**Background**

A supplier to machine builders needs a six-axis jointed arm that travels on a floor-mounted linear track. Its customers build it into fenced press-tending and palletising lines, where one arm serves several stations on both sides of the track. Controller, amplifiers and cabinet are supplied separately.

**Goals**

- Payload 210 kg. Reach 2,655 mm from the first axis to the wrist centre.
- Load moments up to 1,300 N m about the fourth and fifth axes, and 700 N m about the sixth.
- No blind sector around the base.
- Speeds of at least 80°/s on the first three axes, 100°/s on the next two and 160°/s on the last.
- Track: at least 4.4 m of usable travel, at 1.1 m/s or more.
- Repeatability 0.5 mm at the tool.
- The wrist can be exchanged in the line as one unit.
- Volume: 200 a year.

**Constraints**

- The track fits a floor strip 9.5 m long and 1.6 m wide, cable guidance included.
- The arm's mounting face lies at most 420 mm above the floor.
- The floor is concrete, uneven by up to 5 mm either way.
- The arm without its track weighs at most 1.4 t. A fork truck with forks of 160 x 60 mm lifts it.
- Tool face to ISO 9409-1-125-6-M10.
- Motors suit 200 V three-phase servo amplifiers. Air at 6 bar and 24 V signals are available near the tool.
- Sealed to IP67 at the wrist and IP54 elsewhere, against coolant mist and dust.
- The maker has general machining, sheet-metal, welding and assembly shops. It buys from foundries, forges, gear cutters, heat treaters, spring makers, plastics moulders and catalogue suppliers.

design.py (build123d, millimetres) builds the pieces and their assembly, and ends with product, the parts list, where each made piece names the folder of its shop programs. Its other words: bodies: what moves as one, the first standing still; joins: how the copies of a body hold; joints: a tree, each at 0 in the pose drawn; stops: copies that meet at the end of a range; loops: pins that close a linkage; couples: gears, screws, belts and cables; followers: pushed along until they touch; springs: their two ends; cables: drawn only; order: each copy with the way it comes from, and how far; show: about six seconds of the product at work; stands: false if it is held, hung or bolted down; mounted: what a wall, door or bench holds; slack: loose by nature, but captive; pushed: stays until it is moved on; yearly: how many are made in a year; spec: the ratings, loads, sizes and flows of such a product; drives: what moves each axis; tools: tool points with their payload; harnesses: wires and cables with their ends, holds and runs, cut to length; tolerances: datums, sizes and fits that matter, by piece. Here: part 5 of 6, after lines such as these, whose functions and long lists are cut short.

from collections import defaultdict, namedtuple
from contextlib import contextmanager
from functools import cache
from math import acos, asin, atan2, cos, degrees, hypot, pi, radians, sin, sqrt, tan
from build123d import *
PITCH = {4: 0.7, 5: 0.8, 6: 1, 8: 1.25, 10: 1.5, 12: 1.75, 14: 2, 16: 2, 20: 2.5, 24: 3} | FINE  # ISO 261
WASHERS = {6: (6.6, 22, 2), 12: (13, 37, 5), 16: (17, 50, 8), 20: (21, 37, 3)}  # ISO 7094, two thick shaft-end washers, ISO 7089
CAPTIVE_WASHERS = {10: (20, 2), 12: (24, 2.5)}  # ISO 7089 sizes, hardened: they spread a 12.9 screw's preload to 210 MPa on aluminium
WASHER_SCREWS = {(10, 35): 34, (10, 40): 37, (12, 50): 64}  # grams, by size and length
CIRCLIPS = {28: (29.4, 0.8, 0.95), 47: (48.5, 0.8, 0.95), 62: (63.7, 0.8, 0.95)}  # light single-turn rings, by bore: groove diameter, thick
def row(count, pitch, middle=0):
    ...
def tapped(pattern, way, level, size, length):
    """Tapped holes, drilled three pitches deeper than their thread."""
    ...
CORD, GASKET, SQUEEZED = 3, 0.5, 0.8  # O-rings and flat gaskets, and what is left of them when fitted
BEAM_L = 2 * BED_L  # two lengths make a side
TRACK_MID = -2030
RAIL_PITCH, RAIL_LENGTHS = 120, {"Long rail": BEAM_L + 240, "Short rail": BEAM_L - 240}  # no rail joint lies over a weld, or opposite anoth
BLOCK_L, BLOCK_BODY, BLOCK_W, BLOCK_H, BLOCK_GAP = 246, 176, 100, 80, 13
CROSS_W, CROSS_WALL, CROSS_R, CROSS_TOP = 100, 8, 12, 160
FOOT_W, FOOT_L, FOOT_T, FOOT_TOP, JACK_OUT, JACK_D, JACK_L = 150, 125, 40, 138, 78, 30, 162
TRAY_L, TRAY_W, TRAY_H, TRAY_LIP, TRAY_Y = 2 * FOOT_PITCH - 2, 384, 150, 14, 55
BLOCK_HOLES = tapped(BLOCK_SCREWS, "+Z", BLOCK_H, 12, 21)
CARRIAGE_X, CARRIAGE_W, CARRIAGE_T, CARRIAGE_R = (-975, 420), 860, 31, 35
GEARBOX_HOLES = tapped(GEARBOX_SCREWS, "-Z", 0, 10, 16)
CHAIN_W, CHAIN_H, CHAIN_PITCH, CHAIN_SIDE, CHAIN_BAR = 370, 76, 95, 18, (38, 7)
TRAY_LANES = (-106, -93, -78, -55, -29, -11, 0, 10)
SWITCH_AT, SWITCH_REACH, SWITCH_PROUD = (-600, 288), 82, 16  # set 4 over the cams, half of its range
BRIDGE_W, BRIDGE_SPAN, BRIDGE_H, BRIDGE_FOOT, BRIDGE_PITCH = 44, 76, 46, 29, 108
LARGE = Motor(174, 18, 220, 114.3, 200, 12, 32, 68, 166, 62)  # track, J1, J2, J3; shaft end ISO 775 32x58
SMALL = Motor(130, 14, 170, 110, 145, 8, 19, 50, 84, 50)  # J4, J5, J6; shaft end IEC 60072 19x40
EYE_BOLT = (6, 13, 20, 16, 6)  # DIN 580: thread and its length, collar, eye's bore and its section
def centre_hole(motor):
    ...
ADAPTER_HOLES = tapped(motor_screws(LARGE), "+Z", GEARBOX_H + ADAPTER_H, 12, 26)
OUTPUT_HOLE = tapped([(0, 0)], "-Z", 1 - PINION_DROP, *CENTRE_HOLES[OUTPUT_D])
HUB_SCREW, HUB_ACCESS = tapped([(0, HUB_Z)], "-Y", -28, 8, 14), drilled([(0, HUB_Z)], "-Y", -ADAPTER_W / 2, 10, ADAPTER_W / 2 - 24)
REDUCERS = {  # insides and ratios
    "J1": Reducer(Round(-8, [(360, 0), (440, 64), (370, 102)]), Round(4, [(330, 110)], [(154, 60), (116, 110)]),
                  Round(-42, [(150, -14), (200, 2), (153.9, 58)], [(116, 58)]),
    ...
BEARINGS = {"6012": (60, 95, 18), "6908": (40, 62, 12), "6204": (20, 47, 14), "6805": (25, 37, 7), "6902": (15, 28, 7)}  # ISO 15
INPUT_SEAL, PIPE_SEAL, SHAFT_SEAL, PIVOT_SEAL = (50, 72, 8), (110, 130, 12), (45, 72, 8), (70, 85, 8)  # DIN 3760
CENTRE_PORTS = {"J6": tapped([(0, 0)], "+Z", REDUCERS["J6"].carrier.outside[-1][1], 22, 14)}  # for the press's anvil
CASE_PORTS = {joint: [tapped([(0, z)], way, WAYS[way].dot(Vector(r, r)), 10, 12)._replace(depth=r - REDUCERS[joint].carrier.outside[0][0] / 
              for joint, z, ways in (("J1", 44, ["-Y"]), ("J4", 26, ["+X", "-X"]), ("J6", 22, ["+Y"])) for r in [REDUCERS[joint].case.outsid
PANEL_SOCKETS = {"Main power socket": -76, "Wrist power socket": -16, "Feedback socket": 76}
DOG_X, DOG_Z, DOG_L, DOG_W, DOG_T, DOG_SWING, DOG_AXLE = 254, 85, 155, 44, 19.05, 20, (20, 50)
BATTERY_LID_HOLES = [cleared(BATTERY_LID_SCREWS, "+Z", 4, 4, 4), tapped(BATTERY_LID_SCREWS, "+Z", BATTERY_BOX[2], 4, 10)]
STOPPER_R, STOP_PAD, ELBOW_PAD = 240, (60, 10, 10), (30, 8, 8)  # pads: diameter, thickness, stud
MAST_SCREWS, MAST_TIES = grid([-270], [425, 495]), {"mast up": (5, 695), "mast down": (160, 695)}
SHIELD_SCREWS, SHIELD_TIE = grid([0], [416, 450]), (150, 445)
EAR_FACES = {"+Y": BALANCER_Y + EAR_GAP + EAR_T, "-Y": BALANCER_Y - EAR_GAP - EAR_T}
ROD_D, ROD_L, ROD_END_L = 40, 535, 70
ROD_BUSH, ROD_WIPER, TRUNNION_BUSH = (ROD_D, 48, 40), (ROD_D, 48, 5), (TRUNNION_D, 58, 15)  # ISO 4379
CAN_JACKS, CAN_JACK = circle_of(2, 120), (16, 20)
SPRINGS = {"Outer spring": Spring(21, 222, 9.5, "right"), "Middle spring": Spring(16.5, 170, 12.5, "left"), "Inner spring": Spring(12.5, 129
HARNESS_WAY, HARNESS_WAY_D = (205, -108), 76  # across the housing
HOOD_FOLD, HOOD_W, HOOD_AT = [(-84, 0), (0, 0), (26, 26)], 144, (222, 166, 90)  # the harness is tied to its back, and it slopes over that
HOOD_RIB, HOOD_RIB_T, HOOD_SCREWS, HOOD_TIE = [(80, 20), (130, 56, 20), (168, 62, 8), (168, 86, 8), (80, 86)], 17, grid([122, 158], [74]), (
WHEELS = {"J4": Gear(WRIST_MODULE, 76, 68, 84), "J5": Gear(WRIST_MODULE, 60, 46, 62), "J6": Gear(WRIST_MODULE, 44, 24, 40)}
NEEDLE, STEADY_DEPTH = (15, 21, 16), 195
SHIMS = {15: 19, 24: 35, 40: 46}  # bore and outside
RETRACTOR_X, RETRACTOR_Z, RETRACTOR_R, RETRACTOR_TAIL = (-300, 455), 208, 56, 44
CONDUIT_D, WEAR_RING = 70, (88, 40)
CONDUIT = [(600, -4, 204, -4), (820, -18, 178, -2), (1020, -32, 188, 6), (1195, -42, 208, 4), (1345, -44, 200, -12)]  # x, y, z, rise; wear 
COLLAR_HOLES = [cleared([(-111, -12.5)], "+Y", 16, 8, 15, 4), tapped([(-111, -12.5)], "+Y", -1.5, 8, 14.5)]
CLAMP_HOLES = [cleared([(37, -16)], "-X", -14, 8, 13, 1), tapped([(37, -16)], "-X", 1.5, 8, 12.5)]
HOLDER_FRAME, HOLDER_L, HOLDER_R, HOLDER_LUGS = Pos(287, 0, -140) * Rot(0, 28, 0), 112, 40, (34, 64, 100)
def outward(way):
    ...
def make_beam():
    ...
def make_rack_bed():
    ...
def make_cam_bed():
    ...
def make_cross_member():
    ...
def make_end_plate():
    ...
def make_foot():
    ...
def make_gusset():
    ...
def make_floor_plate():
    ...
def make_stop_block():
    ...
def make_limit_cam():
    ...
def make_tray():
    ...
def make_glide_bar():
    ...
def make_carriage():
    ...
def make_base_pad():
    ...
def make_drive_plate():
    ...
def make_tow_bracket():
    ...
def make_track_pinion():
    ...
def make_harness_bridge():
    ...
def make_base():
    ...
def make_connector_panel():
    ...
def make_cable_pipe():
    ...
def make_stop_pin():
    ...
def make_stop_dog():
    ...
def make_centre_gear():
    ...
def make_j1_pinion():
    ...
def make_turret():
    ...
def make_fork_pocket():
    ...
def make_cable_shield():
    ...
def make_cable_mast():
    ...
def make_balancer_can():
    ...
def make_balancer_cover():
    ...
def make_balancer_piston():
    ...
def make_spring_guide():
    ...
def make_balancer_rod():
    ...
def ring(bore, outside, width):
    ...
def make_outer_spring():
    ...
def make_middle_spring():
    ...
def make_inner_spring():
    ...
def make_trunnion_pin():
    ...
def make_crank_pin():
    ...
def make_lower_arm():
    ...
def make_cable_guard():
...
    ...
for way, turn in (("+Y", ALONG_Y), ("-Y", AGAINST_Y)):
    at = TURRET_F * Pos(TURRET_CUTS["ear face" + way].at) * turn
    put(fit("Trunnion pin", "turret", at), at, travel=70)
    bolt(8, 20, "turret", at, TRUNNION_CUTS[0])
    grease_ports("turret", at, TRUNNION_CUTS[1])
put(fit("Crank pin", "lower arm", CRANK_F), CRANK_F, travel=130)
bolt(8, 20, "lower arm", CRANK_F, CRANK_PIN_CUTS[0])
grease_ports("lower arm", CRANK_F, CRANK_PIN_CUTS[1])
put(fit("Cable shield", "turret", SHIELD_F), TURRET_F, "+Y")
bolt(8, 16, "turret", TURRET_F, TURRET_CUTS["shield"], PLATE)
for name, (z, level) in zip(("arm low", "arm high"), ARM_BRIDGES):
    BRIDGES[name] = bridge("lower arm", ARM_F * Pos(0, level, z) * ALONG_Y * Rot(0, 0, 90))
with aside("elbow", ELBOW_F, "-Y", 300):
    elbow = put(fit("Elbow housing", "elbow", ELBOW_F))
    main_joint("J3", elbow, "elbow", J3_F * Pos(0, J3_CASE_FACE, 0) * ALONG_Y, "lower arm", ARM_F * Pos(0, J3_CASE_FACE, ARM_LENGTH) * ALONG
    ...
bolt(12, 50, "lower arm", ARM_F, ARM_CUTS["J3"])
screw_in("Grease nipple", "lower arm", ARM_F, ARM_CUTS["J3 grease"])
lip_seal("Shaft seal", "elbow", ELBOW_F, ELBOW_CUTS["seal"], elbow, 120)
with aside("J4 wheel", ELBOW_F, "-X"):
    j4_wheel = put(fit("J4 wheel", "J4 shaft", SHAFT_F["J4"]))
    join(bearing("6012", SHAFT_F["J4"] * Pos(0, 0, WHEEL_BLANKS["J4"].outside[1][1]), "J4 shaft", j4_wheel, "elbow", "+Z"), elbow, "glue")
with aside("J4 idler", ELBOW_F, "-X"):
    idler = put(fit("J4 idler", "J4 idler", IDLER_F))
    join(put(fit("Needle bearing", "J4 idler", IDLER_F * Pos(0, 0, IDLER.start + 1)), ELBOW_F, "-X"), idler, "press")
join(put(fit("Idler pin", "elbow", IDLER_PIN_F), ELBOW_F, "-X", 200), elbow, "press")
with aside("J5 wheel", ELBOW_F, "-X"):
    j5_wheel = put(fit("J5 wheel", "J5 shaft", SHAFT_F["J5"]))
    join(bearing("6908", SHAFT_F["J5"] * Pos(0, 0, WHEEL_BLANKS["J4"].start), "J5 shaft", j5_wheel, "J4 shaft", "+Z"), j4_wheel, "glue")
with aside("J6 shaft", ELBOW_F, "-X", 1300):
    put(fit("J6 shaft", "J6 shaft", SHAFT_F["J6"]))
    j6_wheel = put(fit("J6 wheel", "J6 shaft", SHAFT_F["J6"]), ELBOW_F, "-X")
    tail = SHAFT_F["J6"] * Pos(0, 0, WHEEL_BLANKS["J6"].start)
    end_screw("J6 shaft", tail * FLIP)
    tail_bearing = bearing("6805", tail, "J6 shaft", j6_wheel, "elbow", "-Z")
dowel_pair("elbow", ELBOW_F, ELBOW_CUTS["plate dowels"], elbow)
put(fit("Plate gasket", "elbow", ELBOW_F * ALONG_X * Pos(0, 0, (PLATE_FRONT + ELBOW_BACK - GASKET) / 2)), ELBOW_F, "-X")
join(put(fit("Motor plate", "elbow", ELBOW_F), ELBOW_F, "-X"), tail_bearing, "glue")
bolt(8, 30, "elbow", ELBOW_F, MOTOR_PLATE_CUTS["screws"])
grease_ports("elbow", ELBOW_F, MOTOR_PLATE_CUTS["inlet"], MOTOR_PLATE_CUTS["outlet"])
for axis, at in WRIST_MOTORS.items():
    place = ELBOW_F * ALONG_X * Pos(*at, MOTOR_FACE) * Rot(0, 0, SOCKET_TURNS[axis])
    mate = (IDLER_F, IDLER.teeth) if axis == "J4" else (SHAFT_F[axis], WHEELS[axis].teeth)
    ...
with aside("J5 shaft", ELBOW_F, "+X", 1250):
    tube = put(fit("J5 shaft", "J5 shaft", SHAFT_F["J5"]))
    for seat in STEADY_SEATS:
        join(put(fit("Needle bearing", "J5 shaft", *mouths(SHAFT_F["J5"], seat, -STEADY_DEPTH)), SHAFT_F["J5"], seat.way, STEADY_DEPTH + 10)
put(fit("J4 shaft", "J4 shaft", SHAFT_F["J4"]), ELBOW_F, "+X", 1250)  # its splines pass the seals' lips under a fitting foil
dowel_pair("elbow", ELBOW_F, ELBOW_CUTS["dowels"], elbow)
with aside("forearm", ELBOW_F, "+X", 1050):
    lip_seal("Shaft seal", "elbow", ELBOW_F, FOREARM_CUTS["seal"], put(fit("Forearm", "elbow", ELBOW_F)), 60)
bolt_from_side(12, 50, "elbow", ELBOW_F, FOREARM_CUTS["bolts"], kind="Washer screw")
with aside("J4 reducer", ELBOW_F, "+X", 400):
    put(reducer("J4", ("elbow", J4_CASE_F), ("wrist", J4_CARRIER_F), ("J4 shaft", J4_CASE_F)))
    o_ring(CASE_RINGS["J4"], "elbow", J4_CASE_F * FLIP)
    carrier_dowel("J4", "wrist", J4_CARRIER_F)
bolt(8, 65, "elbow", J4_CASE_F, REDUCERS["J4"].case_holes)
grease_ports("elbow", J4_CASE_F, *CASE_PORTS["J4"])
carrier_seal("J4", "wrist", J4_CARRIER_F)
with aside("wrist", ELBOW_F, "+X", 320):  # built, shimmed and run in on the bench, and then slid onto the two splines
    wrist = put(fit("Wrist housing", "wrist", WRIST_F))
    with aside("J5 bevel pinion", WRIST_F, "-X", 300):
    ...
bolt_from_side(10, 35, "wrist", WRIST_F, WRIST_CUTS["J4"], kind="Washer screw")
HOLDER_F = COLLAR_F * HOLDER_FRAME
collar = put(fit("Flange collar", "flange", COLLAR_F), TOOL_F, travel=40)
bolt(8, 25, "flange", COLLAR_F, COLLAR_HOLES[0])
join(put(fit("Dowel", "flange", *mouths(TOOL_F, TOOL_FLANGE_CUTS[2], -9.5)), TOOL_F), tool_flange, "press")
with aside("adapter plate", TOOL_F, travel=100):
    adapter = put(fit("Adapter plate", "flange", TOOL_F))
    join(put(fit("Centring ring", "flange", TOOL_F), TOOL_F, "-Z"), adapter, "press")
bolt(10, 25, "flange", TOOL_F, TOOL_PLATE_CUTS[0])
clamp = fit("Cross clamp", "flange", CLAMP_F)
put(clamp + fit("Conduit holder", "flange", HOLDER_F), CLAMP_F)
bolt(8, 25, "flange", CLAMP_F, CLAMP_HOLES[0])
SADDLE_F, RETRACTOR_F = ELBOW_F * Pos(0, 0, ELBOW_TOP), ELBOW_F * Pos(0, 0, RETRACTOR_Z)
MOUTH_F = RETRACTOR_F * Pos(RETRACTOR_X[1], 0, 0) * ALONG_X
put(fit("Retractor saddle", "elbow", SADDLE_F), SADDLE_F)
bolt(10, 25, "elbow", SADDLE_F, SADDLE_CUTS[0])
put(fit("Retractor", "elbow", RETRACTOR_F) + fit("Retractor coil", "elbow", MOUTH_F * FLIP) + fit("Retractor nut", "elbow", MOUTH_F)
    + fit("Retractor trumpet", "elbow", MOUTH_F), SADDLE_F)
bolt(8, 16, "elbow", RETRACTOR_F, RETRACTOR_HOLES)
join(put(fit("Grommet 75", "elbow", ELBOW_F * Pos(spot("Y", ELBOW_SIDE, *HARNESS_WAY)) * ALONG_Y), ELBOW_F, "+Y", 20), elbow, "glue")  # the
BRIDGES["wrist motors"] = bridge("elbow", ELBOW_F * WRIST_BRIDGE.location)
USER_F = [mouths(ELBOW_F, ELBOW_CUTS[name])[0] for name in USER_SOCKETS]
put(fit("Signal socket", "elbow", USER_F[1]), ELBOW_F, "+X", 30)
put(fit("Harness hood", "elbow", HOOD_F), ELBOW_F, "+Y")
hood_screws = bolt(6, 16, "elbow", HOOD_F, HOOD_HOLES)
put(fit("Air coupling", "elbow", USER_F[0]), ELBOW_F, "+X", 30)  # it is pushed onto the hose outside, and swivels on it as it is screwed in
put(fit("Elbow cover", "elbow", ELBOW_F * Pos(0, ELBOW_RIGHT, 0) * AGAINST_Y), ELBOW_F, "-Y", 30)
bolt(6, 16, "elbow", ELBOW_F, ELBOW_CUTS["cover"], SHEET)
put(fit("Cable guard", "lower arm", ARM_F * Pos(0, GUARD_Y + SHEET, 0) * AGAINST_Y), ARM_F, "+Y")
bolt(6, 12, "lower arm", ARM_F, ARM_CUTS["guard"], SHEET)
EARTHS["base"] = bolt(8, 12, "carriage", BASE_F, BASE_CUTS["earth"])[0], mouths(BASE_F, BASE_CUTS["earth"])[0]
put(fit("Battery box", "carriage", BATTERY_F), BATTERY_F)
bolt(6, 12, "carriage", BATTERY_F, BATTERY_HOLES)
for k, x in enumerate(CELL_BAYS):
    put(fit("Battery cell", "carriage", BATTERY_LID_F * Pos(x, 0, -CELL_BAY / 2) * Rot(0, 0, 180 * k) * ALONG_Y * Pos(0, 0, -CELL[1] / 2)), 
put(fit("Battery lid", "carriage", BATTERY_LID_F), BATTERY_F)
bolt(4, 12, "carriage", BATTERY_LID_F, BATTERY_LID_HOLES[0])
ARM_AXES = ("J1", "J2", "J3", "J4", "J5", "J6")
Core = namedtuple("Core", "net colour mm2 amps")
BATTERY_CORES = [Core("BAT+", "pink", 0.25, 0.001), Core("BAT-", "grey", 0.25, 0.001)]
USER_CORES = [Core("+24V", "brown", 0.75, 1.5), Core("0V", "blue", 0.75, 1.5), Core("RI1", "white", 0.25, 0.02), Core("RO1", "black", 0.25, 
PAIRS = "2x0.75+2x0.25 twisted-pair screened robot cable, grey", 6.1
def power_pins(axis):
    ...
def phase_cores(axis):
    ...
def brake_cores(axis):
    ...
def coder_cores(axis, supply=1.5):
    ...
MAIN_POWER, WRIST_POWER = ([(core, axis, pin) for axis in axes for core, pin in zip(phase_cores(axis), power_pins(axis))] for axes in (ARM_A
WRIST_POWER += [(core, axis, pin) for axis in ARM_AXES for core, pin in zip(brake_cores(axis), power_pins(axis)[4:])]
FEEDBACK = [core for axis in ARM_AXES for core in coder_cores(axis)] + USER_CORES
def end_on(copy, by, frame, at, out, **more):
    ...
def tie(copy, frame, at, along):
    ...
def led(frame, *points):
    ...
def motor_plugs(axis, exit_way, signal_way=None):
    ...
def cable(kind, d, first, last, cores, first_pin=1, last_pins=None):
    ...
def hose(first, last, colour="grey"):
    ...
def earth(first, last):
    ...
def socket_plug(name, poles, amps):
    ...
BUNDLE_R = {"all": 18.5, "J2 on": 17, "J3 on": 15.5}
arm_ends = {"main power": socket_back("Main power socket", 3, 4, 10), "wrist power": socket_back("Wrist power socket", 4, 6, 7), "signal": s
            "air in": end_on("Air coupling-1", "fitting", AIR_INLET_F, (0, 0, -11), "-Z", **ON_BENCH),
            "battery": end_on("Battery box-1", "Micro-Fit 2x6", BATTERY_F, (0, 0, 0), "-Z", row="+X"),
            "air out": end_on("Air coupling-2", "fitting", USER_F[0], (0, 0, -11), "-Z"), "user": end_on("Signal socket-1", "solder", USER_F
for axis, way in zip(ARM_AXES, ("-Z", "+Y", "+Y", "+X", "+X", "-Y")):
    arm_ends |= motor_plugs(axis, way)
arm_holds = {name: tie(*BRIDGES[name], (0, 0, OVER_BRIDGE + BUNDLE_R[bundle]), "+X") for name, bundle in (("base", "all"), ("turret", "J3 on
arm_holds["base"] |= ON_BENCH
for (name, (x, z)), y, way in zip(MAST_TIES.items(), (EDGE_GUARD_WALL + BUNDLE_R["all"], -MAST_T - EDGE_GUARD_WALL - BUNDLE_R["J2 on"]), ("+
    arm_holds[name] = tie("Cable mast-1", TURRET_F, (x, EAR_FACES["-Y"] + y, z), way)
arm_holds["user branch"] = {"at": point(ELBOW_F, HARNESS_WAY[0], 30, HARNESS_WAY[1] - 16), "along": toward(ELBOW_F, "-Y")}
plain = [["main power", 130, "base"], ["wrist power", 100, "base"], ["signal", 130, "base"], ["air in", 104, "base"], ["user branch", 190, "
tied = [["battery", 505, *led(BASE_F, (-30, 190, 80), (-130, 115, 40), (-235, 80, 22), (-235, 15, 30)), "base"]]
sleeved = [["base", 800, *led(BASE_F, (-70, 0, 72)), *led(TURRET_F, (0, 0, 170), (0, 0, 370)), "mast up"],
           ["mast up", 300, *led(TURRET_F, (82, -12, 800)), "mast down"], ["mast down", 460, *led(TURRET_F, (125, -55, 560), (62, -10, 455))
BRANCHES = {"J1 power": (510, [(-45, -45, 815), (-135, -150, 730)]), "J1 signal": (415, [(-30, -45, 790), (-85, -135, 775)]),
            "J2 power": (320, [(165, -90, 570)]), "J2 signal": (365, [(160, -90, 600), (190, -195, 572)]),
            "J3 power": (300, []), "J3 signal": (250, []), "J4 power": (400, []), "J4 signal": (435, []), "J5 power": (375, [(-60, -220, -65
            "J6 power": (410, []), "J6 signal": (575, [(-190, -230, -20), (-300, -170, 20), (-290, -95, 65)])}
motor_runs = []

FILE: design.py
for branch, (length, way) in BRANCHES.items():
    mast = dict(zip(ARM_AXES, MAST_TIES)).get(branch[:2])
    via = [mast or "wrist motors", length, *led(TURRET_F if mast else ELBOW_F, *way), branch]
    motor_runs.append({"via": via, "cover": "sleeve"} if branch.endswith("power") else via)
# From the turret to the elbow the harness is one sleeved bundle, which loops round J2 and J3
thin = BUNDLE_R["J3 on"]
arm_holds |= {"shield": tie("Cable shield-1", TURRET_F, (SHIELD_TIE[0], EAR_FACES["+Y"] - thin, SHIELD_TIE[1]), (1, 0, 1.2)),
              **{name: tie(*BRIDGES[name], (0, 0, BRIDGE_H - thin), "-X") for name in ("arm low", "arm high", "wrist motors")},
              "hood": tie("Harness hood-1", ELBOW_F, (HOOD_AT[0] - thin, *HOOD_TIE), "-Y")}
sleeved += [["turret", 250, "shield"], ["shield", 590, *led(TURRET_F, (170, 405, 650)), "arm low"],
            ["arm low", 608, *led(ARM_F, (0, 290, 420), (0, 290, 730)), "arm high"],
            ["arm high", 765, *led(ELBOW_F, (95, 410, -290), (100, 480, -210), (130, 445, -85), (175, 325, 5)), "hood"],
            ["hood", 262, "user branch", 345, *led(ELBOW_F, (HARNESS_WAY[0], -135, HARNESS_WAY[1])), "wrist motors"]]
arm_runs = plain + motor_runs + [{"via": via, "cover": cover} for cover, runs in (("ties", tied), ("grey sleeve", sleeved)) for via in runs]
ARM_HARNESS = {
    "name": "Arm", "after": hood_screws[-1], "ends": arm_ends, "holds": arm_holds, "runs": arm_runs,
    "wires": [*([core.net, f"{socket}.{k + 1}", f"{axis} power.{pin}", f"{core.mm2} mm2 {core.colour} flex 600 V", core.amps]
                for socket, contacts in (("main power", MAIN_POWER), ("wrist power", WRIST_POWER)) for k, (core, axis, pin) in enumerate(contacts)),
              *([core.net, f"battery.{2 * k + pin + 1}", f"{axis} signal.{pin + 5}", f"{core.mm2} mm2 {core.colour} flex", core.amps]
                for k, axis in enumerate(ARM_AXES) for pin, core in enumerate(BATTERY_CORES))],
    "cables": [*(cable(*PAIRS, "signal", f"{axis} signal", coder_cores(axis, 0.75), 1 + 4 * k) for k, axis in enumerate(ARM_AXES)),
               cable(*PAIRS, "signal", "user", USER_CORES, 1 + FEEDBACK.index(USER_CORES[0])), hose("air in", "air out")]}


def carriage_lead(name, across, end, length, way, line):
    """A cable from its place in the chain's strain relief to its plug."""
    return {"name": name, "ends": {"chain": end_on("Energy chain tow end-1", "lead", TOW_END, (70, across, 12), "+X"), line["to"]: end},
            "runs": [["chain", length, *way, line["to"]]], "cables": [line]}


track_plugs = motor_plugs("track", "+Z", "-Y")
CARRIAGE_LEADS = [
    ("Track power", -120, track_plugs["track power"], 725, [[-760, -70, 380], [-610, -140, 400]],
     cable("4x6+(2x0.75) screened chain cable", 15, "chain", "track power", phase_cores("track") + brake_cores("track"), last_pins=power_pins("track"))),
    ("Track feedback", -98, track_plugs["track signal"], 730, [[-700, -30, 420], [-610, -40, 600]],
     cable("2x1.5+4x0.25 twisted-pair screened chain cable, grey", 8, "chain", "track signal", coder_cores("track") + BATTERY_CORES)),
    ("Arm signals", -68, socket_plug("Feedback socket", 40, 10), 615, [[-720, -25, 372], [-540, -80, 390]],
     cable("12x1.5+2x0.75+14x0.25 twisted-pair chain cable, each pair screened, grey", 20, "chain", "signal", FEEDBACK)),
    ("Wrist power", -15, socket_plug("Wrist power socket", 32, 16), 605, [[-680, 35, 380]],
     cable("12x2.5+6x(2x0.75) screened chain cable", 23, "chain", "power", [core for core, *_ in WRIST_POWER])),
    ("Main power", 45, socket_plug("Main power socket", 12, 40), 615, [[-665, 140, 440]],
     cable("12x6 screened chain cable", 26, "chain", "power", [core for core, *_ in MAIN_POWER])),
    ("Arm earth", 78, end_on(EARTHS["base"][0], "ring M8", EARTHS["base"][1], (0, 0, 0), "-X", row="+Z"), 712, [[-800, 150, 368], [-520, 195, 372]], earth("chain", "stud")),
    ("Shop air", 100, end_on("Air coupling-1", "fitting", AIR_INLET_F, (0, 0, 30), "+Z"), 815, [[-830, 160, 420], [-690, 190, 510], [-560, 70, 520], [-460, -30, 450]], hose("chain", "air", "black")),
    ("Overtravel", 120, end_on("Limit switch-1", "M12 4", CARRIAGE_F, (*SWITCH_AT, CARRIAGE_T + SWITCH_PROUD), "+Z", exit="-X"), 365, [],
     cable("3x0.34 chain cable", 5, "chain", "switch", [Core(net, colour, 0.34, 0.02) for net, colour in (("+24V", "brown"), ("0V", "blue"), ("OT", "black"))]))]

INLETS = {"air": (250, -RETRACTOR_R, -10), "signal": (290, -RETRACTOR_R, -10)}
DRESS_HARNESSES = [
    {"name": "Tool air", "ends": {"elbow": end_on("Air coupling-2", "fitting", USER_F[0], (0, 0, 30), "+Z"), "pack": end_on("Retractor-1", "fitting", RETRACTOR_F, INLETS["air"], "-Y")},
     "runs": [["elbow", 685, *led(ELBOW_F, (410, -90, -188), (450, -120, -97), (385, -160, 68), (300, -150, 170)), "pack"]], "cables": [hose("elbow", "pack", "blue")]},
    {"name": "Tool signals", "ends": {"elbow": end_on("Signal socket-1", "M23 6", USER_F[1], (0, 0, 20), "+Z"), "pack": end_on("Retractor-1", "lead", RETRACTOR_F, INLETS["signal"], "-Y")},
     "runs": [["elbow", 820, *led(ELBOW_F, (510, -60, -225), (565, -90, -125), (440, -150, 40), (350, -140, 170)), "pack"]],
     "cables": [cable("4x0.75 screened robot cable, grey", 9, "elbow", "pack", [core._replace(mm2=0.75) for core in USER_CORES])]}]
TRACK_EARTH_LEAD = {
    "name": "Track earth", "runs": [["stud", 410, "cabinet"]], "cables": [earth("cabinet", "stud")],
    "ends": {"stud": end_on(EARTHS["track"][0], "ring M8", EARTHS["track"][1], (0, 0, 0), "-X", row="+Z"),
             "cabinet": {"by": "open", "at": point(ENDS[0], -200, 10, 300), "out": toward(ENDS[0], "-Z")}}}
HARNESSES = [ARM_HARNESS, *(carriage_lead(*lead) for lead in CARRIAGE_LEADS), *DRESS_HARNESSES, TRACK_EARTH_LEAD]

# The dress pack comes with its conduit, hose and tool cable; with no tool on the plate, the last two hang loose.
HANGING = {"#1c62c8 plastic": (19, 12, -1133, [(-216, 1706), (-420, 1541), (-651, 1357), (-589, 1285), (-382, 1243), (-274, 1191), (-248, 1053)]),
           "#d8c62a plastic": (13, -12, -1163, [(-220, 1693), (-322, 1495), (-451, 1303), (-573, 1086), (-553, 912)])}  # diameter, place in the holder, y, (x, z)
CABLES = [{"d": CONDUIT_D, "finish": "#1d1650 plastic",
           "through": [["elbow", point(MOUTH_F, 0, 0, 10), toward(MOUTH_F)],
                       *(["elbow", point(ELBOW_F, *at), toward(ELBOW_F * Rot(0, -rise, 0), "+X")] for *at, rise in CONDUIT),
                       ["flange", point(HOLDER_F, 0, 0, 0), toward(HOLDER_F)], ["flange", point(HOLDER_F, 0, 0, 58), toward(HOLDER_F)]]}]
for *at, rise in CONDUIT[1:]:
    ring_f = ELBOW_F * Pos(at) * Rot(0, -rise, 0)
    CABLES.append({"d": WEAR_RING[0], "finish": "#15122a plastic", "through": [["elbow", point(ring_f, x, 0, 0), toward(ring_f, "+X")] for x in row(2, WEAR_RING[1])]})
for finish, (d, across, y, course) in HANGING.items():
    course = [Vector(point(HOLDER_F, -20, across, HOLDER_L - 2)), *(Vector(x, y, z) for x, z in course)]
    ways = [list((b - a).normalized()) for a, b in zip(course, course[2:] + course[-1:])]
    CABLES.append({"d": d, "finish": finish, "through": [["flange", list(course[0]), toward(HOLDER_F)], *(["elbow", list(p), way] for p, way in zip(course[1:], ways))]})

SPARE_LOOP = [((-120, 230, 850), (-1, 0, 0.2)), ((-345, 230, 895), (-1, 0, -0.2)), ((-378, 230, 795), (0.3, 0, -1)), ((-249, 230, 631), (1, 0, -0.8)), ((-110, 230, 560), (1, 0, -0.4))]
CABLES.append({"d": 20, "finish": "#8a8a90 plastic", "through": [["lower arm", point(ARM_F, *at), toward(ARM_F, way)] for at, way in SPARE_LOOP]})
for at, way in SPARE_LOOP[1:-1]:
    tie_f = ARM_F * Plane(at, z_dir=way).location
    CABLES.append({"d": 24, "finish": "black plastic", "through": [["lower arm", point(tie_f, 0, 0, z), toward(tie_f)] for z in row(2, 12)]})

for (_, across, *_, line), lane in zip(CARRIAGE_LEADS, TRAY_LANES):
    CABLES.append({"d": line["d"], "finish": "black rubber", "through": [
        ["track", point(FIXED_END, 50, across, 0), [-1, 0, 0]],
        *([body, point(at, CHAIN_PITCH / 2, across, 0), toward(at, "+X")] for body, at in zip(LINK_BODIES, LINK_F)),
        ["carriage", point(TOW_END, 50, across, 0), [1, 0, 0]]]})
    CABLES.append({"d": line["d"], "finish": "black rubber", "through": [
        ["track", point(FIXED_END, 70, across, 0), [1, 0, 0]],
        *(["track", [x, TRAY_Y + lane, CROSS_TOP + 8 + line["d"] / 2], [1, 0, 0]] for x in (-900, TRACK_MID + BEAM_L + 60))]})

if __name__ == "__main__":
    assembly = Compound(children=[
        *[at * make_chain_link() for at in PLACES["Energy chain odd link"]],  # Energy chain odd link
        *[at * make_chain_link() for at in PLACES["Energy chain even link"]],  # Energy chain even link
        *[at * make_chain_bars() for at in PLACES["Energy chain bars"]],  # Energy chain bars
        *[at * make_floor_plate() for at in PLACES["Floor plate"]],  # Floor plate
        *[at * make_beam() for at in PLACES["Beam"]],  # Beam
        *[at * make_cross_member() for at in PLACES["Cross member"]],  # Cross member
        *[at * make_rack_bed() for at in PLACES["Rack bed"]],  # Rack bed
        *[at * make_cam_bed() for at in PLACES["Cam bed"]],  # Cam bed
        *[at * make_foot() for at in PLACES["Foot"]],  # Foot
        *[at * make_gusset() for at in PLACES["Gusset"]],  # Gusset
        *[at * make_end_plate() for at in PLACES["End plate"]],  # End plate
        *[at * make_jack_screw() for at in PLACES["Jack screw"]],  # Jack screw
        *[at * make_nut(JACK_D) for at in PLACES["Lock nut"]],  # Lock nut
        *[at * make_screw(16, 180) for at in PLACES["Screw M16x180"]],  # Screw M16x180
        *[at * make_rail("Long rail") for at in PLACES["Long rail"]],  # Long rail
        *[at * make_rail("Short rail") for at in PLACES["Short rail"]],  # Short rail
        *[at * make_rack() for at in PLACES["Rack"]],  # Rack
        *[at * make_screw(14, 40) for at in PLACES["Screw M14x40"]],  # Screw M14x40
        *[at * make_screw(10, 45) for at in PLACES["Screw M10x45"]],  # Screw M10x45
        *[at * make_limit_cam() for at in PLACES["Limit cam"]],  # Limit cam
        *[at * make_screw(10, 30) for at in PLACES["Screw M10x30"]],  # Screw M10x30
        *[at * make_tray() for at in PLACES["Tray"]],  # Tray
        *[at * make_button_screw() for at in PLACES["Button screw"]],  # Button screw
        *[at * make_glide_bar() for at in PLACES["Glide bar"]],  # Glide bar
        *[at * make_guide_block() for at in PLACES["Guide block"]],  # Guide block
        *[at * make_block_wipers() for at in PLACES["Block wipers"]],  # Block wipers
        *[at * make_stop_block() for at in PLACES["Stop block"]],  # Stop block
        *[at * make_screw(16, 140) for at in PLACES["Screw M16x140"]],  # Screw M16x140
        *[at * make_buffer() for at in PLACES["Buffer"]],  # Buffer
        *[at * make_screw(8, 12) for at in PLACES["Screw M8x12"]],  # Screw M8x12
        *[at * make_carriage() for at in PLACES["Carriage"]],  # Carriage
        *[at * make_tow_bracket() for at in PLACES["Tow bracket"]],  # Tow bracket
        *[at * make_felt_axle() for at in PLACES["Felt axle"]],  # Felt axle
        *[at * make_felt_pinion() for at in PLACES["Felt pinion"]],  # Felt pinion
        *[at * make_screw(12, 35) for at in PLACES["Screw M12x35"]],  # Screw M12x35
        *[at * make_base_pad() for at in PLACES["Base pad"]],  # Base pad
        *[at * make_limit_switch() for at in PLACES["Limit switch"]],  # Limit switch
        *[at * make_nut(18) for at in PLACES["Switch nut"]],  # Switch nut
        *[at * make_gearbox_case() for at in PLACES["Gearbox case"]],  # Gearbox case
        *[at * make_gearbox_adapter() for at in PLACES["Gearbox adapter"]],  # Gearbox adapter
        *[at * make_gearbox_input() for at in PLACES["Gearbox input"]],  # Gearbox input
        *[at * make_gearbox_output() for at in PLACES["Gearbox output"]],  # Gearbox output
        *[at * make_drive_plate() for at in PLACES["Drive plate"]],  # Drive plate
        *[at * make_screw(10, 25) for at in PLACES["Screw M10x25"]],  # Screw M10x25
        *[at * make_track_pinion() for at in PLACES["Track pinion"]],  # Track pinion
        *[at * ring(*WASHERS[16]) for at in PLACES["Washer M16"]],  # Washer M16
        *[at * make_screw(16, 30) for at in PLACES["Screw M16x30"]],  # Screw M16x30
        *[at * ring(*WASHERS[12]) for at in PLACES["Washer M12"]],  # Washer M12
        *[at * make_stator(LARGE) for at in PLACES["Large stator"]],  # Large stator
        *[at * make_brake(LARGE) for at in PLACES["Large brake"]],  # Large brake
        *[at * make_coder(LARGE) for at in PLACES["Large pulse coder"]],  # Large pulse coder
        *[at * make_large_coder_cap() for at in PLACES["Large coder cap"]],  # Large coder cap
        *[at * make_flat_coder_cap() for at in PLACES["Large flat cap"]],  # Large flat cap
        *[at * make_eye_bolt() for at in PLACES["Eye bolt"]],  # Eye bolt
        *[at * make_rotor(LARGE) for at in PLACES["Large rotor"]],  # Large rotor
        *[at * make_set_screw(8, 10) for at in PLACES["Set screw M8x10"]],  # Set screw M8x10
        *[at * make_chain_fixed_end() for at in PLACES["Energy chain fixed end"]],  # Energy chain fixed end
        *[at * make_chain_tow_end() for at in PLACES["Energy chain tow end"]],  # Energy chain tow end
        *[at * make_screw(8, 20) for at in PLACES["Screw M8x20"]],  # Screw M8x20
        *[at * make_screw(8, 25) for at in PLACES["Screw M8x25"]],  # Screw M8x25
        *[at * make_nut(8, 2.4) for at in PLACES["Nut M8"]],  # Nut M8
        *[at * make_base() for at in PLACES["Base"]],  # Base
        *[at * make_o_ring(108 + CORD) for at in PLACES["O-ring 108"]],  # O-ring 108
        *[at * make_cable_pipe() for at in PLACES["Cable pipe"]],  # Cable pipe
        *[at * make_screw(6, 16) for at in PLACES["Screw M6x16"]],  # Screw M6x16
        *[at * make_grommet(100) for at in PLACES["Grommet 100"]],  # Grommet 100
        *[at * make_stop_dog() for at in PLACES["Stop dog"]],  # Stop dog
        *[at * make_dowel(*DOG_AXLE) for at in PLACES["Dog axle"]],  # Dog axle
        *[at * make_stop_pin() for at in PLACES["Stop pin"]],  # Stop pin

        *[at * make_reducer_case("J1") for at in PLACES["J1 reducer case"]],  # J1 reducer case
        *[at * make_reducer_carrier("J1") for at in PLACES["J1 reducer carrier"]],  # J1 reducer carrier
        *[at * make_reducer_input("J1") for at in PLACES["J1 reducer input"]],  # J1 reducer input
        *[at * make_o_ring(200 + CORD) for at in PLACES["O-ring 200"]],  # O-ring 200
        *[at * make_o_ring(370 + CORD) for at in PLACES["O-ring 370"]],  # O-ring 370
        *[at * make_screw(16, 60) for at in PLACES["Screw M16x60"]],  # Screw M16x60
        *[at * make_connector_panel() for at in PLACES["Connector panel"]],  # Connector panel
        *[at * make_air_coupling() for at in PLACES["Air coupling"]],  # Air coupling
        *[at * make_nut(22) for at in PLACES["Bulkhead nut"]],  # Bulkhead nut
        *[at * make_panel_socket() for at in PLACES["Main power socket"]],  # Main power socket
        *[at * make_panel_socket() for at in PLACES["Wrist power socket"]],  # Wrist power socket
        *[at * make_panel_socket() for at in PLACES["Feedback socket"]],  # Feedback socket
        *[at * make_screw(4, 8) for at in PLACES["Screw M4x8"]],  # Screw M4x8
        *[at * make_screw(6, 12) for at in PLACES["Screw M6x12"]],  # Screw M6x12
        *[at * make_harness_bridge() for at in PLACES["Harness bridge"]],  # Harness bridge
        *[at * make_screw(8, 16) for at in PLACES["Screw M8x16"]],  # Screw M8x16
        *[at * ring(*WASHERS[20]) for at in PLACES["Washer M20"]],  # Washer M20
        *[at * make_screw(20, 80) for at in PLACES["Screw M20x80"]],  # Screw M20x80
        *[at * make_centre_gear() for at in PLACES["Centre gear"]],  # Centre gear
        *[at * make_screw(8, 30) for at in PLACES["Screw M8x30"]],  # Screw M8x30
        *[at * make_turret() for at in PLACES["Turret"]],  # Turret
        *[at * make_screw(16, 110) for at in PLACES["Screw M16x110"]],  # Screw M16x110
        *[at * make_lip_seal(*PIPE_SEAL) for at in PLACES["Pipe seal"]],  # Pipe seal
        *[at * make_grease_nipple() for at in PLACES["Grease nipple"]],  # Grease nipple
        *[at * make_set_screw(10, 8) for at in PLACES["Grease plug"]],  # Grease plug
        *[at * make_j1_pinion() for at in PLACES["J1 pinion"]],  # J1 pinion
        *[at * make_screw(12, 25) for at in PLACES["Screw M12x25"]],  # Screw M12x25
        *[at * make_cable_mast() for at in PLACES["Cable mast"]],  # Cable mast
        *[at * make_edge_guard() for at in PLACES["Edge guard"]],  # Edge guard
        *[at * make_stop_pad(*STOP_PAD) for at in PLACES["Stop pad"]],  # Stop pad
        *[at * make_fork_pocket() for at in PLACES["Fork pocket"]],  # Fork pocket
        *[at * make_screw(12, 30) for at in PLACES["Screw M12x30"]],  # Screw M12x30
        *[at * make_lip_seal(*INPUT_SEAL) for at in PLACES["Input seal"]],  # Input seal
        *[at * make_reducer_case("J2") for at in PLACES["J2 reducer case"]],  # J2 reducer case
        *[at * make_reducer_carrier("J2") for at in PLACES["J2 reducer carrier"]],  # J2 reducer carrier
        *[at * make_o_ring(265 + CORD) for at in PLACES["O-ring 265"]],  # O-ring 265
        *[at * make_screw(12, 70) for at in PLACES["Screw M12x70"]],  # Screw M12x70
        *[at * make_reducer_input("J2") for at in PLACES["J2 reducer input"]],  # J2 reducer input
        *[at * make_o_ring(170 + CORD) for at in PLACES["O-ring 170"]],  # O-ring 170
        *[at * make_lower_arm() for at in PLACES["Lower arm"]],  # Lower arm
        *[at * make_screw(12, 55) for at in PLACES["Screw M12x55"]],  # Screw M12x55
        *[at * make_balancer_can() for at in PLACES["Balancer can"]],  # Balancer can
        *[at * make_bush(*TRUNNION_BUSH) for at in PLACES["Trunnion bush"]],  # Trunnion bush
        *[at * make_balancer_piston() for at in PLACES["Balancer piston"]],  # Balancer piston
        *[at * make_balancer_rod() for at in PLACES["Balancer rod"]],  # Balancer rod
        *[at * make_screw(20, 60) for at in PLACES["Screw M20x60"]],  # Screw M20x60
        *[at * make_outer_spring() for at in PLACES["Outer spring"]],  # Outer spring
        *[at * make_middle_spring() for at in PLACES["Middle spring"]],  # Middle spring
        *[at * make_inner_spring() for at in PLACES["Inner spring"]],  # Inner spring
        *[at * make_spring_guide() for at in PLACES["Spring guide"]],  # Spring guide
        *[at * make_set_screw(*CAN_JACK) for at in PLACES["Set screw M16x20"]],  # Set screw M16x20
        *[at * make_balancer_cover() for at in PLACES["Balancer cover"]],  # Balancer cover
        *[at * make_bush(*ROD_BUSH) for at in PLACES["Rod bush"]],  # Rod bush
        *[at * make_rod_wiper() for at in PLACES["Rod wiper"]],  # Rod wiper
        *[at * make_washer_screw(10, 40) for at in PLACES["Washer screw M10x40"]],  # Washer screw M10x40
        *[at * make_rod_end() for at in PLACES["Rod end"]],  # Rod end
        *[at * make_rod_end_ball() for at in PLACES["Rod end ball"]],  # Rod end ball
        *[at * make_trunnion_pin() for at in PLACES["Trunnion pin"]],  # Trunnion pin
        *[at * make_crank_pin() for at in PLACES["Crank pin"]],  # Crank pin
        *[at * make_cable_shield() for at in PLACES["Cable shield"]],  # Cable shield
        *[at * make_elbow_housing() for at in PLACES["Elbow housing"]],  # Elbow housing
        *[at * make_reducer_case("J3") for at in PLACES["J3 reducer case"]],  # J3 reducer case
        *[at * make_reducer_carrier("J3") for at in PLACES["J3 reducer carrier"]],  # J3 reducer carrier
        *[at * make_o_ring(243 + CORD) for at in PLACES["O-ring 243"]],  # O-ring 243
        *[at * make_screw(12, 45) for at in PLACES["Screw M12x45"]],  # Screw M12x45
        *[at * make_reducer_input("J3") for at in PLACES["J3 reducer input"]],  # J3 reducer input
        *[at * make_screw(12, 50) for at in PLACES["Screw M12x50"]],  # Screw M12x50
        *[at * make_o_ring(135 + CORD) for at in PLACES["O-ring 135"]],  # O-ring 135
        *[at * make_stop_pad(*ELBOW_PAD) for at in PLACES["Elbow pad"]],  # Elbow pad
        *[at * make_j4_wheel() for at in PLACES["J4 wheel"]],  # J4 wheel
        *[at * make_bearing_ring("6012", False) for at in PLACES["Bearing 6012 inner"]],  # Bearing 6012 inner
        *[at * make_bearing_ring("6012", True) for at in PLACES["Bearing 6012 outer"]],  # Bearing 6012 outer
        *[at * make_j5_wheel() for at in PLACES["J5 wheel"]],  # J5 wheel
        *[at * make_bearing_ring("6908", False) for at in PLACES["Bearing 6908 inner"]],  # Bearing 6908 inner
        *[at * make_bearing_ring("6908", True) for at in PLACES["Bearing 6908 outer"]],  # Bearing 6908 outer
        *[at * make_j6_shaft() for at in PLACES["J6 shaft"]],  # J6 shaft
        *[at * make_j6_wheel() for at in PLACES["J6 wheel"]],  # J6 wheel
        *[at * ring(*WASHERS[6]) for at in PLACES["Washer M6"]],  # Washer M6
        *[at * make_bearing_ring("6805", False) for at in PLACES["Bearing 6805 inner"]],  # Bearing 6805 inner
        *[at * make_bearing_ring("6805", True) for at in PLACES["Bearing 6805 outer"]],  # Bearing 6805 outer
        *[at * make_dowel() for at in PLACES["Dowel"]],  # Dowel
        *[at * make_diamond_pin() for at in PLACES["Diamond pin"]],  # Diamond pin
        *[at * make_plate_gasket() for at in PLACES["Plate gasket"]],  # Plate gasket
        *[at * make_motor_plate() for at in PLACES["Motor plate"]],  # Motor plate
        *[at * make_stator(SMALL) for at in PLACES["Small stator"]],  # Small stator
        *[at * make_brake(SMALL) for at in PLACES["Small brake"]],  # Small brake
        *[at * make_coder(SMALL) for at in PLACES["Small pulse coder"]],  # Small pulse coder
        *[at * make_small_coder_cap() for at in PLACES["Small coder cap"]],  # Small coder cap
        *[at * make_rotor(SMALL) for at in PLACES["Small rotor"]],  # Small rotor
        *[at * make_o_ring(104 + CORD) for at in PLACES["O-ring 104"]],  # O-ring 104
        *[at * make_j4_pinion() for at in PLACES["J4 pinion"]],  # J4 pinion
        *[at * make_j5_pinion() for at in PLACES["J5 pinion"]],  # J5 pinion
        *[at * make_j6_pinion() for at in PLACES["J6 pinion"]],  # J6 pinion
        *[at * make_j4_idler() for at in PLACES["J4 idler"]],  # J4 idler
        *[at * make_idler_pin() for at in PLACES["Idler pin"]],  # Idler pin
        *[at * make_j5_shaft() for at in PLACES["J5 shaft"]],  # J5 shaft
        *[at * make_j4_shaft() for at in PLACES["J4 shaft"]],  # J4 shaft
        *[at * make_forearm() for at in PLACES["Forearm"]],  # Forearm
        *[at * make_reducer_case("J4") for at in PLACES["J4 reducer case"]],  # J4 reducer case
        *[at * make_reducer_carrier("J4") for at in PLACES["J4 reducer carrier"]],  # J4 reducer carrier
        *[at * make_reducer_input("J4") for at in PLACES["J4 reducer input"]],  # J4 reducer input
        *[at * make_screw(8, 65) for at in PLACES["Screw M8x65"]],  # Screw M8x65
        *[at * make_o_ring(195 + CORD) for at in PLACES["O-ring 195"]],  # O-ring 195
        *[at * make_lip_seal(*SHAFT_SEAL) for at in PLACES["Shaft seal"]],  # Shaft seal
        *[at * make_lip_seal(*PIVOT_SEAL) for at in PLACES["Pivot seal"]],  # Pivot seal
        *[at * make_washer_screw(12, 50) for at in PLACES["Washer screw M12x50"]],  # Washer screw M12x50
        *[at * make_o_ring(120 + CORD) for at in PLACES["O-ring 120"]],  # O-ring 120
        *[at * make_wrist_housing() for at in PLACES["Wrist housing"]],  # Wrist housing
        *[at * make_j5_bevel_pinion() for at in PLACES["J5 bevel pinion"]],  # J5 bevel pinion
        *[at * ring(*NEEDLE) for at in PLACES["Needle bearing"]],  # Needle bearing
        *[at * make_shim(40) for at in PLACES["Shim 40"]],  # Shim 40
        *[at * make_pinion_spacer() for at in PLACES["Pinion spacer"]],  # Pinion spacer
        *[at * make_input_shaft() for at in PLACES["Input shaft"]],  # Input shaft
        *[at * make_shim(15) for at in PLACES["Shim 15"]],  # Shim 15
        *[at * make_bearing_ring("6902", False) for at in PLACES["Bearing 6902 inner"]],  # Bearing 6902 inner
        *[at * make_bearing_ring("6902", True) for at in PLACES["Bearing 6902 outer"]],  # Bearing 6902 outer
        *[at * make_circlip(28) for at in PLACES["Circlip 28"]],  # Circlip 28
        *[at * make_spline_sleeve() for at in PLACES["Spline sleeve"]],  # Spline sleeve
        *[at * make_circlip(62) for at in PLACES["Circlip 62"]],  # Circlip 62
        *[at * make_washer_screw(10, 35) for at in PLACES["Washer screw M10x35"]],  # Washer screw M10x35
        *[at * make_mitre_gear() for at in PLACES["Mitre gear"]],  # Mitre gear
        *[at * make_wrist_head() for at in PLACES["Wrist head"]],  # Wrist head
        *[at * make_reducer_case("J5") for at in PLACES["J5 reducer case"]],  # J5 reducer case
        *[at * make_reducer_carrier("J5") for at in PLACES["J5 reducer carrier"]],  # J5 reducer carrier
        *[at * make_reducer_input("J5") for at in PLACES["J5 reducer input"]],  # J5 reducer input
        *[at * make_shim(24) for at in PLACES["Shim 24"]],  # Shim 24
        *[at * make_j5_bevel_wheel() for at in PLACES["J5 bevel wheel"]],  # J5 bevel wheel
        *[at * make_j5_cap() for at in PLACES["J5 cap"]],  # J5 cap
        *[at * make_screw(6, 25) for at in PLACES["Screw M6x25"]],  # Screw M6x25
        *[at * make_pivot_sleeve() for at in PLACES["Pivot sleeve"]],  # Pivot sleeve
        *[at * make_cross_shaft() for at in PLACES["Cross shaft"]],  # Cross shaft
        *[at * make_bearing_ring("6204", False) for at in PLACES["Bearing 6204 inner"]],  # Bearing 6204 inner
        *[at * make_bearing_ring("6204", True) for at in PLACES["Bearing 6204 outer"]],  # Bearing 6204 outer
        *[at * make_circlip(47) for at in PLACES["Circlip 47"]],  # Circlip 47
        *[at * make_wrist_spur() for at in PLACES["Wrist spur"]],  # Wrist spur
        *[at * make_cover_gasket() for at in PLACES["Cover gasket"]],  # Cover gasket
        *[at * make_gear_cover() for at in PLACES["Gear cover"]],  # Gear cover
        *[at * make_screw(5, 12) for at in PLACES["Screw M5x12"]],  # Screw M5x12
        *[at * make_reducer_case("J6") for at in PLACES["J6 reducer case"]],  # J6 reducer case
        *[at * make_reducer_carrier("J6") for at in PLACES["J6 reducer carrier"]],  # J6 reducer carrier
        *[at * make_set_screw(22, 10) for at in PLACES["Centre plug"]],  # Centre plug
        *[at * make_reducer_input("J6") for at in PLACES["J6 reducer input"]],  # J6 reducer input
        *[at * make_o_ring(160 + CORD) for at in PLACES["O-ring 160"]],  # O-ring 160
        *[at * make_screw(8, 35) for at in PLACES["Screw M8x35"]],  # Screw M8x35
        *[at * make_tool_flange() for at in PLACES["Tool flange"]],  # Tool flange
        *[at * make_flange_collar() for at in PLACES["Flange collar"]],  # Flange collar
        *[at * make_adapter_plate() for at in PLACES["Adapter plate"]],  # Adapter plate
        *[at * make_centring_ring() for at in PLACES["Centring ring"]],  # Centring ring
        *[at * make_cross_clamp() for at in PLACES["Cross clamp"]],  # Cross clamp
        *[at * make_conduit_holder() for at in PLACES["Conduit holder"]],  # Conduit holder
        *[at * make_retractor_saddle() for at in PLACES["Retractor saddle"]],  # Retractor saddle
        *[at * make_retractor() for at in PLACES["Retractor"]],  # Retractor
        *[at * make_retractor_spring() for at in PLACES["Retractor coil"]],  # Retractor coil
        *[at * make_retractor_nut() for at in PLACES["Retractor nut"]],  # Retractor nut
        *[at * make_retractor_trumpet() for at in PLACES["Retractor trumpet"]],  # Retractor trumpet
        *[at * make_grommet(75) for at in PLACES["Grommet 75"]],  # Grommet 75
        *[at * make_elbow_cover() for at in PLACES["Elbow cover"]],  # Elbow cover
        *[at * make_signal_socket() for at in PLACES["Signal socket"]],  # Signal socket
        *[at * make_harness_hood() for at in PLACES["Harness hood"]],  # Harness hood
        *[at * make_cable_guard() for at in PLACES["Cable guard"]],  # Cable guard
        *[at * make_battery_box() for at in PLACES["Battery box"]],  # Battery box
        *[at * make_cell() for at in PLACES["Battery cell"]],  # Battery cell
        *[at * make_battery_lid() for at in PLACES["Battery lid"]],  # Battery lid
        *[at * make_screw(4, 12) for at in PLACES["Screw M4x12"]],  # Screw M4x12
    ])

# ================================================================ product

YELLOW, GREY, BLUE_GREY, ORANGE, BLACK = "#f5d312 paint", "#66666a paint", "#6b707c paint", "#ff7a10 paint", "#141414 paint"
MILD, STRUCTURAL, SHEET_STEEL, GEAR_STEEL = "mild steel S235", "structural steel S355", "steel DC01", "case-hardening steel 16MnCr5"
SHAFT_STEEL, C45, ALUMINIUM, CAST_ALUMINIUM, GREY_IRON, DUCTILE = "alloy steel 42CrMo4", "steel C45", "aluminium 6061-T6", "aluminium A356", "cast iron", "ductile iron"
MADE = {
    "Beam": (STRUCTURAL, BLUE_GREY), "Rack bed": (STRUCTURAL, BLUE_GREY), "Cam bed": (STRUCTURAL, BLUE_GREY), "Cross member": (MILD, BLUE_GREY), "End plate": (MILD, BLUE_GREY),
    "Foot": (MILD, BLUE_GREY), "Gusset": (MILD, BLUE_GREY), "Floor plate": (MILD, BLUE_GREY), "Stop block": (MILD, BLACK),
    "Limit cam": (MILD, "zinc steel"), "Tray": (SHEET_STEEL, BLUE_GREY), "Carriage": (MILD, ORANGE), "Base pad": (MILD, "steel"),
    "Drive plate": (MILD, "blackened steel"), "Tow bracket": (MILD, BLACK), "Track pinion": (GEAR_STEEL, "steel"), "Harness bridge": (SHEET_STEEL, YELLOW),
    "Base": (GREY_IRON, GREY), "Connector panel": (SHEET_STEEL, GREY), "Cable pipe": (C45, "blackened steel"), "Stop pin": (SHAFT_STEEL, "blackened steel"),
    "Stop dog": ("wear steel 450 HB", "blackened steel"), "Cable mast": (MILD, YELLOW), "Glide bar": ("stainless steel 304", "steel"), "Elbow cover": (SHEET_STEEL, YELLOW),
    "Centre gear": (GEAR_STEEL, "steel"), "J1 pinion": (GEAR_STEEL, "steel"), "Turret": (DUCTILE, YELLOW), "Fork pocket": (STRUCTURAL, BLACK),
    "Cable shield": (SHEET_STEEL, YELLOW), "Balancer can": (DUCTILE, YELLOW), "Balancer cover": (DUCTILE, YELLOW), "Balancer piston": (C45, "steel"),
    "Balancer rod": ("hardened shaft steel", "steel"), "Spring guide": ("acetal (POM)", "white plastic"), **{name: ("spring steel", "steel") for name in SPRINGS},
    "Trunnion pin": (SHAFT_STEEL, "blackened steel"), "Crank pin": (SHAFT_STEEL, "blackened steel"), "Lower arm": (DUCTILE, YELLOW),
    "Cable guard": (SHEET_STEEL, YELLOW), "Elbow housing": (CAST_ALUMINIUM, YELLOW), "Motor plate": (ALUMINIUM, YELLOW), "Harness hood": (SHEET_STEEL, YELLOW),
    "Retractor saddle": (MILD, BLACK), "Forearm": (CAST_ALUMINIUM, YELLOW), "Wrist housing": (CAST_ALUMINIUM, YELLOW), "Wrist head": (DUCTILE, YELLOW),
    "Pivot sleeve": (SHAFT_STEEL, "steel"), "Cross shaft": (SHAFT_STEEL, "steel"), "Wrist spur": (GEAR_STEEL, "steel"), "Gear cover": (ALUMINIUM, YELLOW),
    "J5 cap": (ALUMINIUM, YELLOW), "Tool flange": (C45, "blackened steel"), "Adapter plate": (ALUMINIUM, "aluminium"),
    "Plate gasket": ("rubber NBR", "black rubber"), "Cover gasket": ("rubber NBR", "black rubber"), "Centring ring": (C45, "blackened steel"),
    **{f"{j} {part}": (steel, "steel") for j in WHEELS for part, steel in (("wheel", GEAR_STEEL), ("pinion", GEAR_STEEL), ("shaft", SHAFT_STEEL))},
    "J6 shaft": ("bearing steel 100Cr6", "steel"), "Input shaft": (GEAR_STEEL, "steel"), "Spline sleeve": (SHAFT_STEEL, "steel"),
    "J4 idler": (GEAR_STEEL, "steel"), "Idler pin": (GEAR_STEEL, "steel"), "Pinion spacer": (C45, "steel")}


def bought(name, finish, grams, *threads, material="steel"):
    return {"bought": name, "finish": finish, "material": material, "grams": grams} | ({"threads": sum(threads, [])} if threads else {})


def female(holes):
    return [{"male": False, "d": holes.d, "pitch": PITCH[holes.d], "from": list(p), "to": list(Vector(p) - outward(holes.way) * holes.thread)}
            for p in holes.points if holes.thread]


def male(d, length, start=0):
    return [{"male": True, "d": d, "pitch": PITCH[d], "from": [0, 0, start], "to": [0, 0, start - length]}]


GUIDE, CHAIN = "high ball guide block for profile rail, size 55, with lubricating wipers", "harnessed energy chain 334 x 52 inside, pitch 95, R285 and R200 backward, with a pivoting tow end"
GEARBOX, RETRACTOR, LUBRICATOR = "planetary gearbox 10:1, 500 N m", "dress pack retractor for conduit 70", "felt lubricating pinion, module 4, 18 teeth, on its drilled axle M10"
ROD_END, WRIST_CLAMP = "forged rod eye M24 with plain bearing 30", "dress pack wrist clamp for conduit 70"
PIECES = {name: {"folder": name.lower().replace(" ", "_"), "material": material, "finish": finish} for name, (material, finish) in MADE.items()} | {
    "Button screw": {"bought": "ISO7380 M8x12"}, "Nut M8": {"bought": "ISO7040 M8"}, "Dowel": {"bought": "ISO2338 10x24"}, "Dog axle": {"bought": "ISO2338 {}x{}".format(*DOG_AXLE)},
    "Diamond pin": bought("hardened diamond locating pin 10 x 24, shank m6, head e8", "steel", 12),
    "Jack screw": bought(f"hollow levelling screw M30x2 x {JACK_L}", "blackened steel", 560, male(JACK_D, JACK_L - 18, JACK_L - 18)),
    "Lock nut": bought("hexagon nut M30x2", "blackened steel", 140, female(tapped([(0, 0)], "+Z", 24, JACK_D, 24))),
    **{name: bought(f"profile rail, size 55, {length} long, one end ground for a butt joint", "steel", round(15.1 * length, -2)) for name, length in RAIL_LENGTHS.items()},
    "Felt axle": bought(LUBRICATOR, "zinc steel", 130, male(10, 14, BLOCK_H + 14)), "Felt pinion": bought(LUBRICATOR, "#8a8478 plastic", 45, material="felt"),
    "Guide block": bought(GUIDE, "steel", 5400, female(BLOCK_HOLES)),
    "Block wipers": bought(GUIDE, "black plastic", 360, material="PA6"), "Rack": bought("hardened and ground rack, module 4, 40 x 40, matched set of five lengths, drilled to order", "steel", 88000),
    "Buffer": bought("rubber buffer 80 x 80, M12", "black rubber", 480, male(12, 16), material="rubber"),
    **{name: bought("rubber stop {} x {}, M{}".format(*size), "#3a3a3a rubber", grams, male(size[2], 14), material="rubber")
       for name, size, grams in (("Stop pad", STOP_PAD, 60), ("Elbow pad", ELBOW_PAD, 16))},
    "Limit switch": bought("inductive proximity switch M18x1, range 8, normally closed, 24 V 0.2 W", "nickel", 90, male(18, SWITCH_REACH + 6, 6), material="brass"),

    "Switch nut": bought("thin nut M18x1", "nickel", 8, female(tapped([(0, 0)], "+Z", 4, 18, 4)), material="brass"),
    **{f"Energy chain {turn} link": bought(CHAIN, "#241a1a plastic", 300, material="PA6-GF30") for turn in ("odd", "even")},
    "Energy chain bars": bought(CHAIN, "aluminium", 300, material="aluminium"),
    "Energy chain tow end": bought(CHAIN, "#241a1a plastic", 300, material="PA6-GF30"), "Energy chain fixed end": bought(CHAIN, "#241a1a plastic", 300, material="PA6-GF30"),
    "Gearbox case": bought(GEARBOX, "#1c2590 paint", 14000, female(GEARBOX_HOLES)), "Gearbox adapter": bought(GEARBOX, "aluminium", 5500, female(ADAPTER_HOLES), material="aluminium"),
    "Gearbox output": bought(GEARBOX, "steel", 5000, female(OUTPUT_HOLE)), "Gearbox input": bought(GEARBOX, "steel", 900, female(HUB_SCREW)),
    **{name: bought(f"heavy-duty panel socket 16B, {insert}", "aluminium", 220, material="aluminium")
       for name, insert in zip(PANEL_SOCKETS, ("four modules of 3 poles, 690 V 40 A", "32 poles, 500 V 16 A", "40 poles, 250 V 10 A"))},
    "Battery box": bought("battery holder for 4 D cells in series, 6 V, with 0.5 A fuse and blocking diode", "black plastic", 160, female(BATTERY_LID_HOLES[1]), material="ABS"),
    "Battery lid": bought("lid of the battery holder", "black plastic", 45, material="ABS"), "Battery cell": bought("alkaline D cell LR20, 1.5 V", "nickel", 140),
    "Bulkhead nut": bought("thin nut M22x1.5", "brass", 13, female(tapped([(0, 0)], "+Z", 6, 22, 6)), material="brass"),
    "Pipe seal": bought("radial lip seal 110x130x12 NBR", "black rubber", 70, material="rubber NBR"),
    "Input seal": bought("radial lip seal 50x72x8 NBR", "black rubber", 25, material="rubber NBR"),
    "Shaft seal": bought("radial lip seal 45x72x8 NBR", "black rubber", 28, material="rubber NBR"),
    "Pivot seal": bought("radial lip seal 70x85x8 NBR, with dust lip", "black rubber", 22, material="rubber NBR"),
    "Edge guard": bought("clip-on edge protector with steel core, for plate 8, 220 long", "black rubber", 32, material="rubber NBR"),
    **{f"Washer screw M{size}x{length}": bought(f"socket head screw M{size}x{length}, 12.9, with captive hardened washer", "blackened steel", grams, male(size, length - CAPTIVE_WASHERS[size][1]))
       for (size, length), grams in WASHER_SCREWS.items()},
    "Grease nipple": bought("grease nipple DIN 71412, M10", "blackened steel", 10, male(10, 8)),
    "Trunnion bush": bought("bronze bush 50x58x15 with grease grooves", "bronze", 88, material="bronze"),
    "Rod bush": bought("self-lubricating bronze bush 40x48x40 with graphite plugs", "bronze", 176, material="bronze"),
    "Rod wiper": bought("rod wiper 40x48x5 NBR", "black rubber", 4, material="rubber NBR"),
    **{f"Shim {bore}": bought(f"shim ring {bore}x{outside}, 0.3 to 0.7 thick", "steel", grams) for (bore, outside), grams in zip(SHIMS.items(), (0.4, 2, 1.6))},
    "Rod end": bought(ROD_END, "blackened steel", 950, male(24, 38, -ROD_END_L)), "Rod end ball": bought(ROD_END, "steel", 190),
    "Needle bearing": bought("sealed drawn cup needle bearing HK1516 2RS", "steel", 15),
    "Centre plug": bought("hexagon socket plug M22x1.5 x 10, coated with sealant", "blackened steel", 26, male(22, 10)),
    "Grease plug": bought("hexagon socket plug M10 x 8, coated with sealant", "blackened steel", 4, male(10, 8)),
    **{f"Washer M{size}": bought("hardened washer {}x{}x{}".format(*WASHERS[size]), "blackened steel", grams) for size, grams in zip(WASHERS, (5, 37, 109, 17))},
    **{f"Circlip {bore}": bought(f"single-turn internal circlip {bore}, of spring strip {CIRCLIPS[bore][1]}", "blackened steel", grams) | {"flexible": True} for bore, grams in zip(CIRCLIPS, (1.6, 2.7, 3.7))},
    **{f"Grommet {hole}": bought(f"push-in grommet for a hole of {hole}", "black rubber", grams, material="rubber NBR") for hole, grams in ((100, 18), (75, 14))},
    "Mitre gear": bought("hardened and lapped mitre gear, module 2.5, 16 teeth", "steel", 60),
    "J5 bevel pinion": bought("hardened and lapped bevel pinion, module 2.5, 16 teeth, with a spline socket", "steel", 600), "J5 bevel wheel": bought("hardened and lapped bevel wheel, module 2.5, 32 teeth", "steel", 380),
    "Air coupling": bought("bulkhead air coupling DN 5.5, M22x1.5, for hose 12", "brass", 110, male(22, 11), material="brass"),
    "Signal socket": bought("M23 panel socket, M25x1.5 thread, 24 V", "nickel", 70, male(25, 11), material="brass"),
    "Retractor": bought(RETRACTOR, "#c9cdd6 paint", 6000, material="aluminium"), "Retractor coil": bought(RETRACTOR, "steel", 1100),
    "Retractor nut": bought(RETRACTOR, "black plastic", 120, material="PA6"), "Retractor trumpet": bought(RETRACTOR, "white plastic", 180, material="PA6"),
    "Flange collar": bought("dress pack flange collar 160 with post", "#141414 paint", 1000, female(COLLAR_HOLES[1]), material="aluminium"),
    "Cross clamp": bought(WRIST_CLAMP, "aluminium", 1050, female(CLAMP_HOLES[1]), material="aluminium"),
    "Conduit holder": bought(WRIST_CLAMP, "black plastic", 700, material="PA6")}
for name in PLACES:
    if name.startswith("Screw M"):
        PIECES[name] = {"bought": name.replace("Screw", "ISO4762"), "finish": "blackened steel"}
    elif name.startswith("Set screw"):
        PIECES[name] = {"bought": name.replace("Set screw", "ISO4026"), "finish": "blackened steel"}
    elif name.startswith("O-ring"):
        PIECES[name] = {"bought": f"ORING {name.split()[1]}x{CORD}"}
for number, grams in (("6012", 420), ("6908", 115)):
    for part, share in (("inner", 0.3), ("outer", 0.7)):
        PIECES[f"Bearing {number} {part}"] = bought("sealed ball bearing {} 2RS C3 {}x{}x{}".format(number, *BEARINGS[number]), "steel", grams * share)
PIECES |= {f"Bearing {number} {part}": {"bought": "BEARING " + number} for number in ("6204", "6805", "6902") for part in ("inner", "outer")}
for kind, name, grams in (("Large", "AC servo motor 200 V 5500 W, 30 N m, with brake, absolute encoder and shaft seal", (22000, 9000, 3400, 40, 560)),
                          ("Small", "AC servo motor 200 V 2500 W, 12 N m, with brake, absolute encoder and shaft seal", (7400, 3200, 1300, 40, 160))):
    looks = (("stator", BLACK, "steel"), ("rotor", "steel", "steel"), ("brake", "zinc steel", "steel"), ("pulse coder", "green plastic", "FR4"), ("coder cap", "#c8202c plastic", "PBT-GF30"))
    PIECES |= {f"{kind} {part}": bought(name, finish, g, material=material) for (part, finish, material), g in zip(looks, grams)}
    PIECES[f"{kind} rotor"]["threads"] = female(centre_hole(LARGE if kind == "Large" else SMALL))
PIECES["Large stator"]["threads"] = sum(map(female, lifting_holes()), [])
PIECES["Large flat cap"] = PIECES["Large coder cap"] | {"finish": "black plastic", "grams": 300}
PIECES["Eye bolt"] = bought("eye bolt DIN 580, M6", "blackened steel", 28, male(*EYE_BOLT[:2]))
for joint, rating, grams in (("J1", 4900, (42000, 44000, 6000)), ("J2", 4900, (22000, 36000, 900)), ("J3", 4500, (19000, 27000, 1100)),
                             ("J4", 1600, (8000, 11500, 700)), ("J5", 1600, (3500, 11000, 700)), ("J6", 1000, (6000, 6500, 400))):
    size = REDUCERS[joint]
    name = f"cycloidal reducer {abs(size.ratio)}:1, {rating} N m, with main bearings and output lip seal"
    PIECES |= {f"{joint} reducer case": bought(name, BLACK, grams[0], female(size.case_holes), *map(female, CASE_PORTS.get(joint, []))),
               f"{joint} reducer carrier": bought(name, "blackened steel", grams[1], female(size.carrier_holes) + (female(CENTRE_PORTS[joint]) if joint in CENTRE_PORTS else [])),
               f"{joint} reducer input": bought(name, "steel", grams[2])}
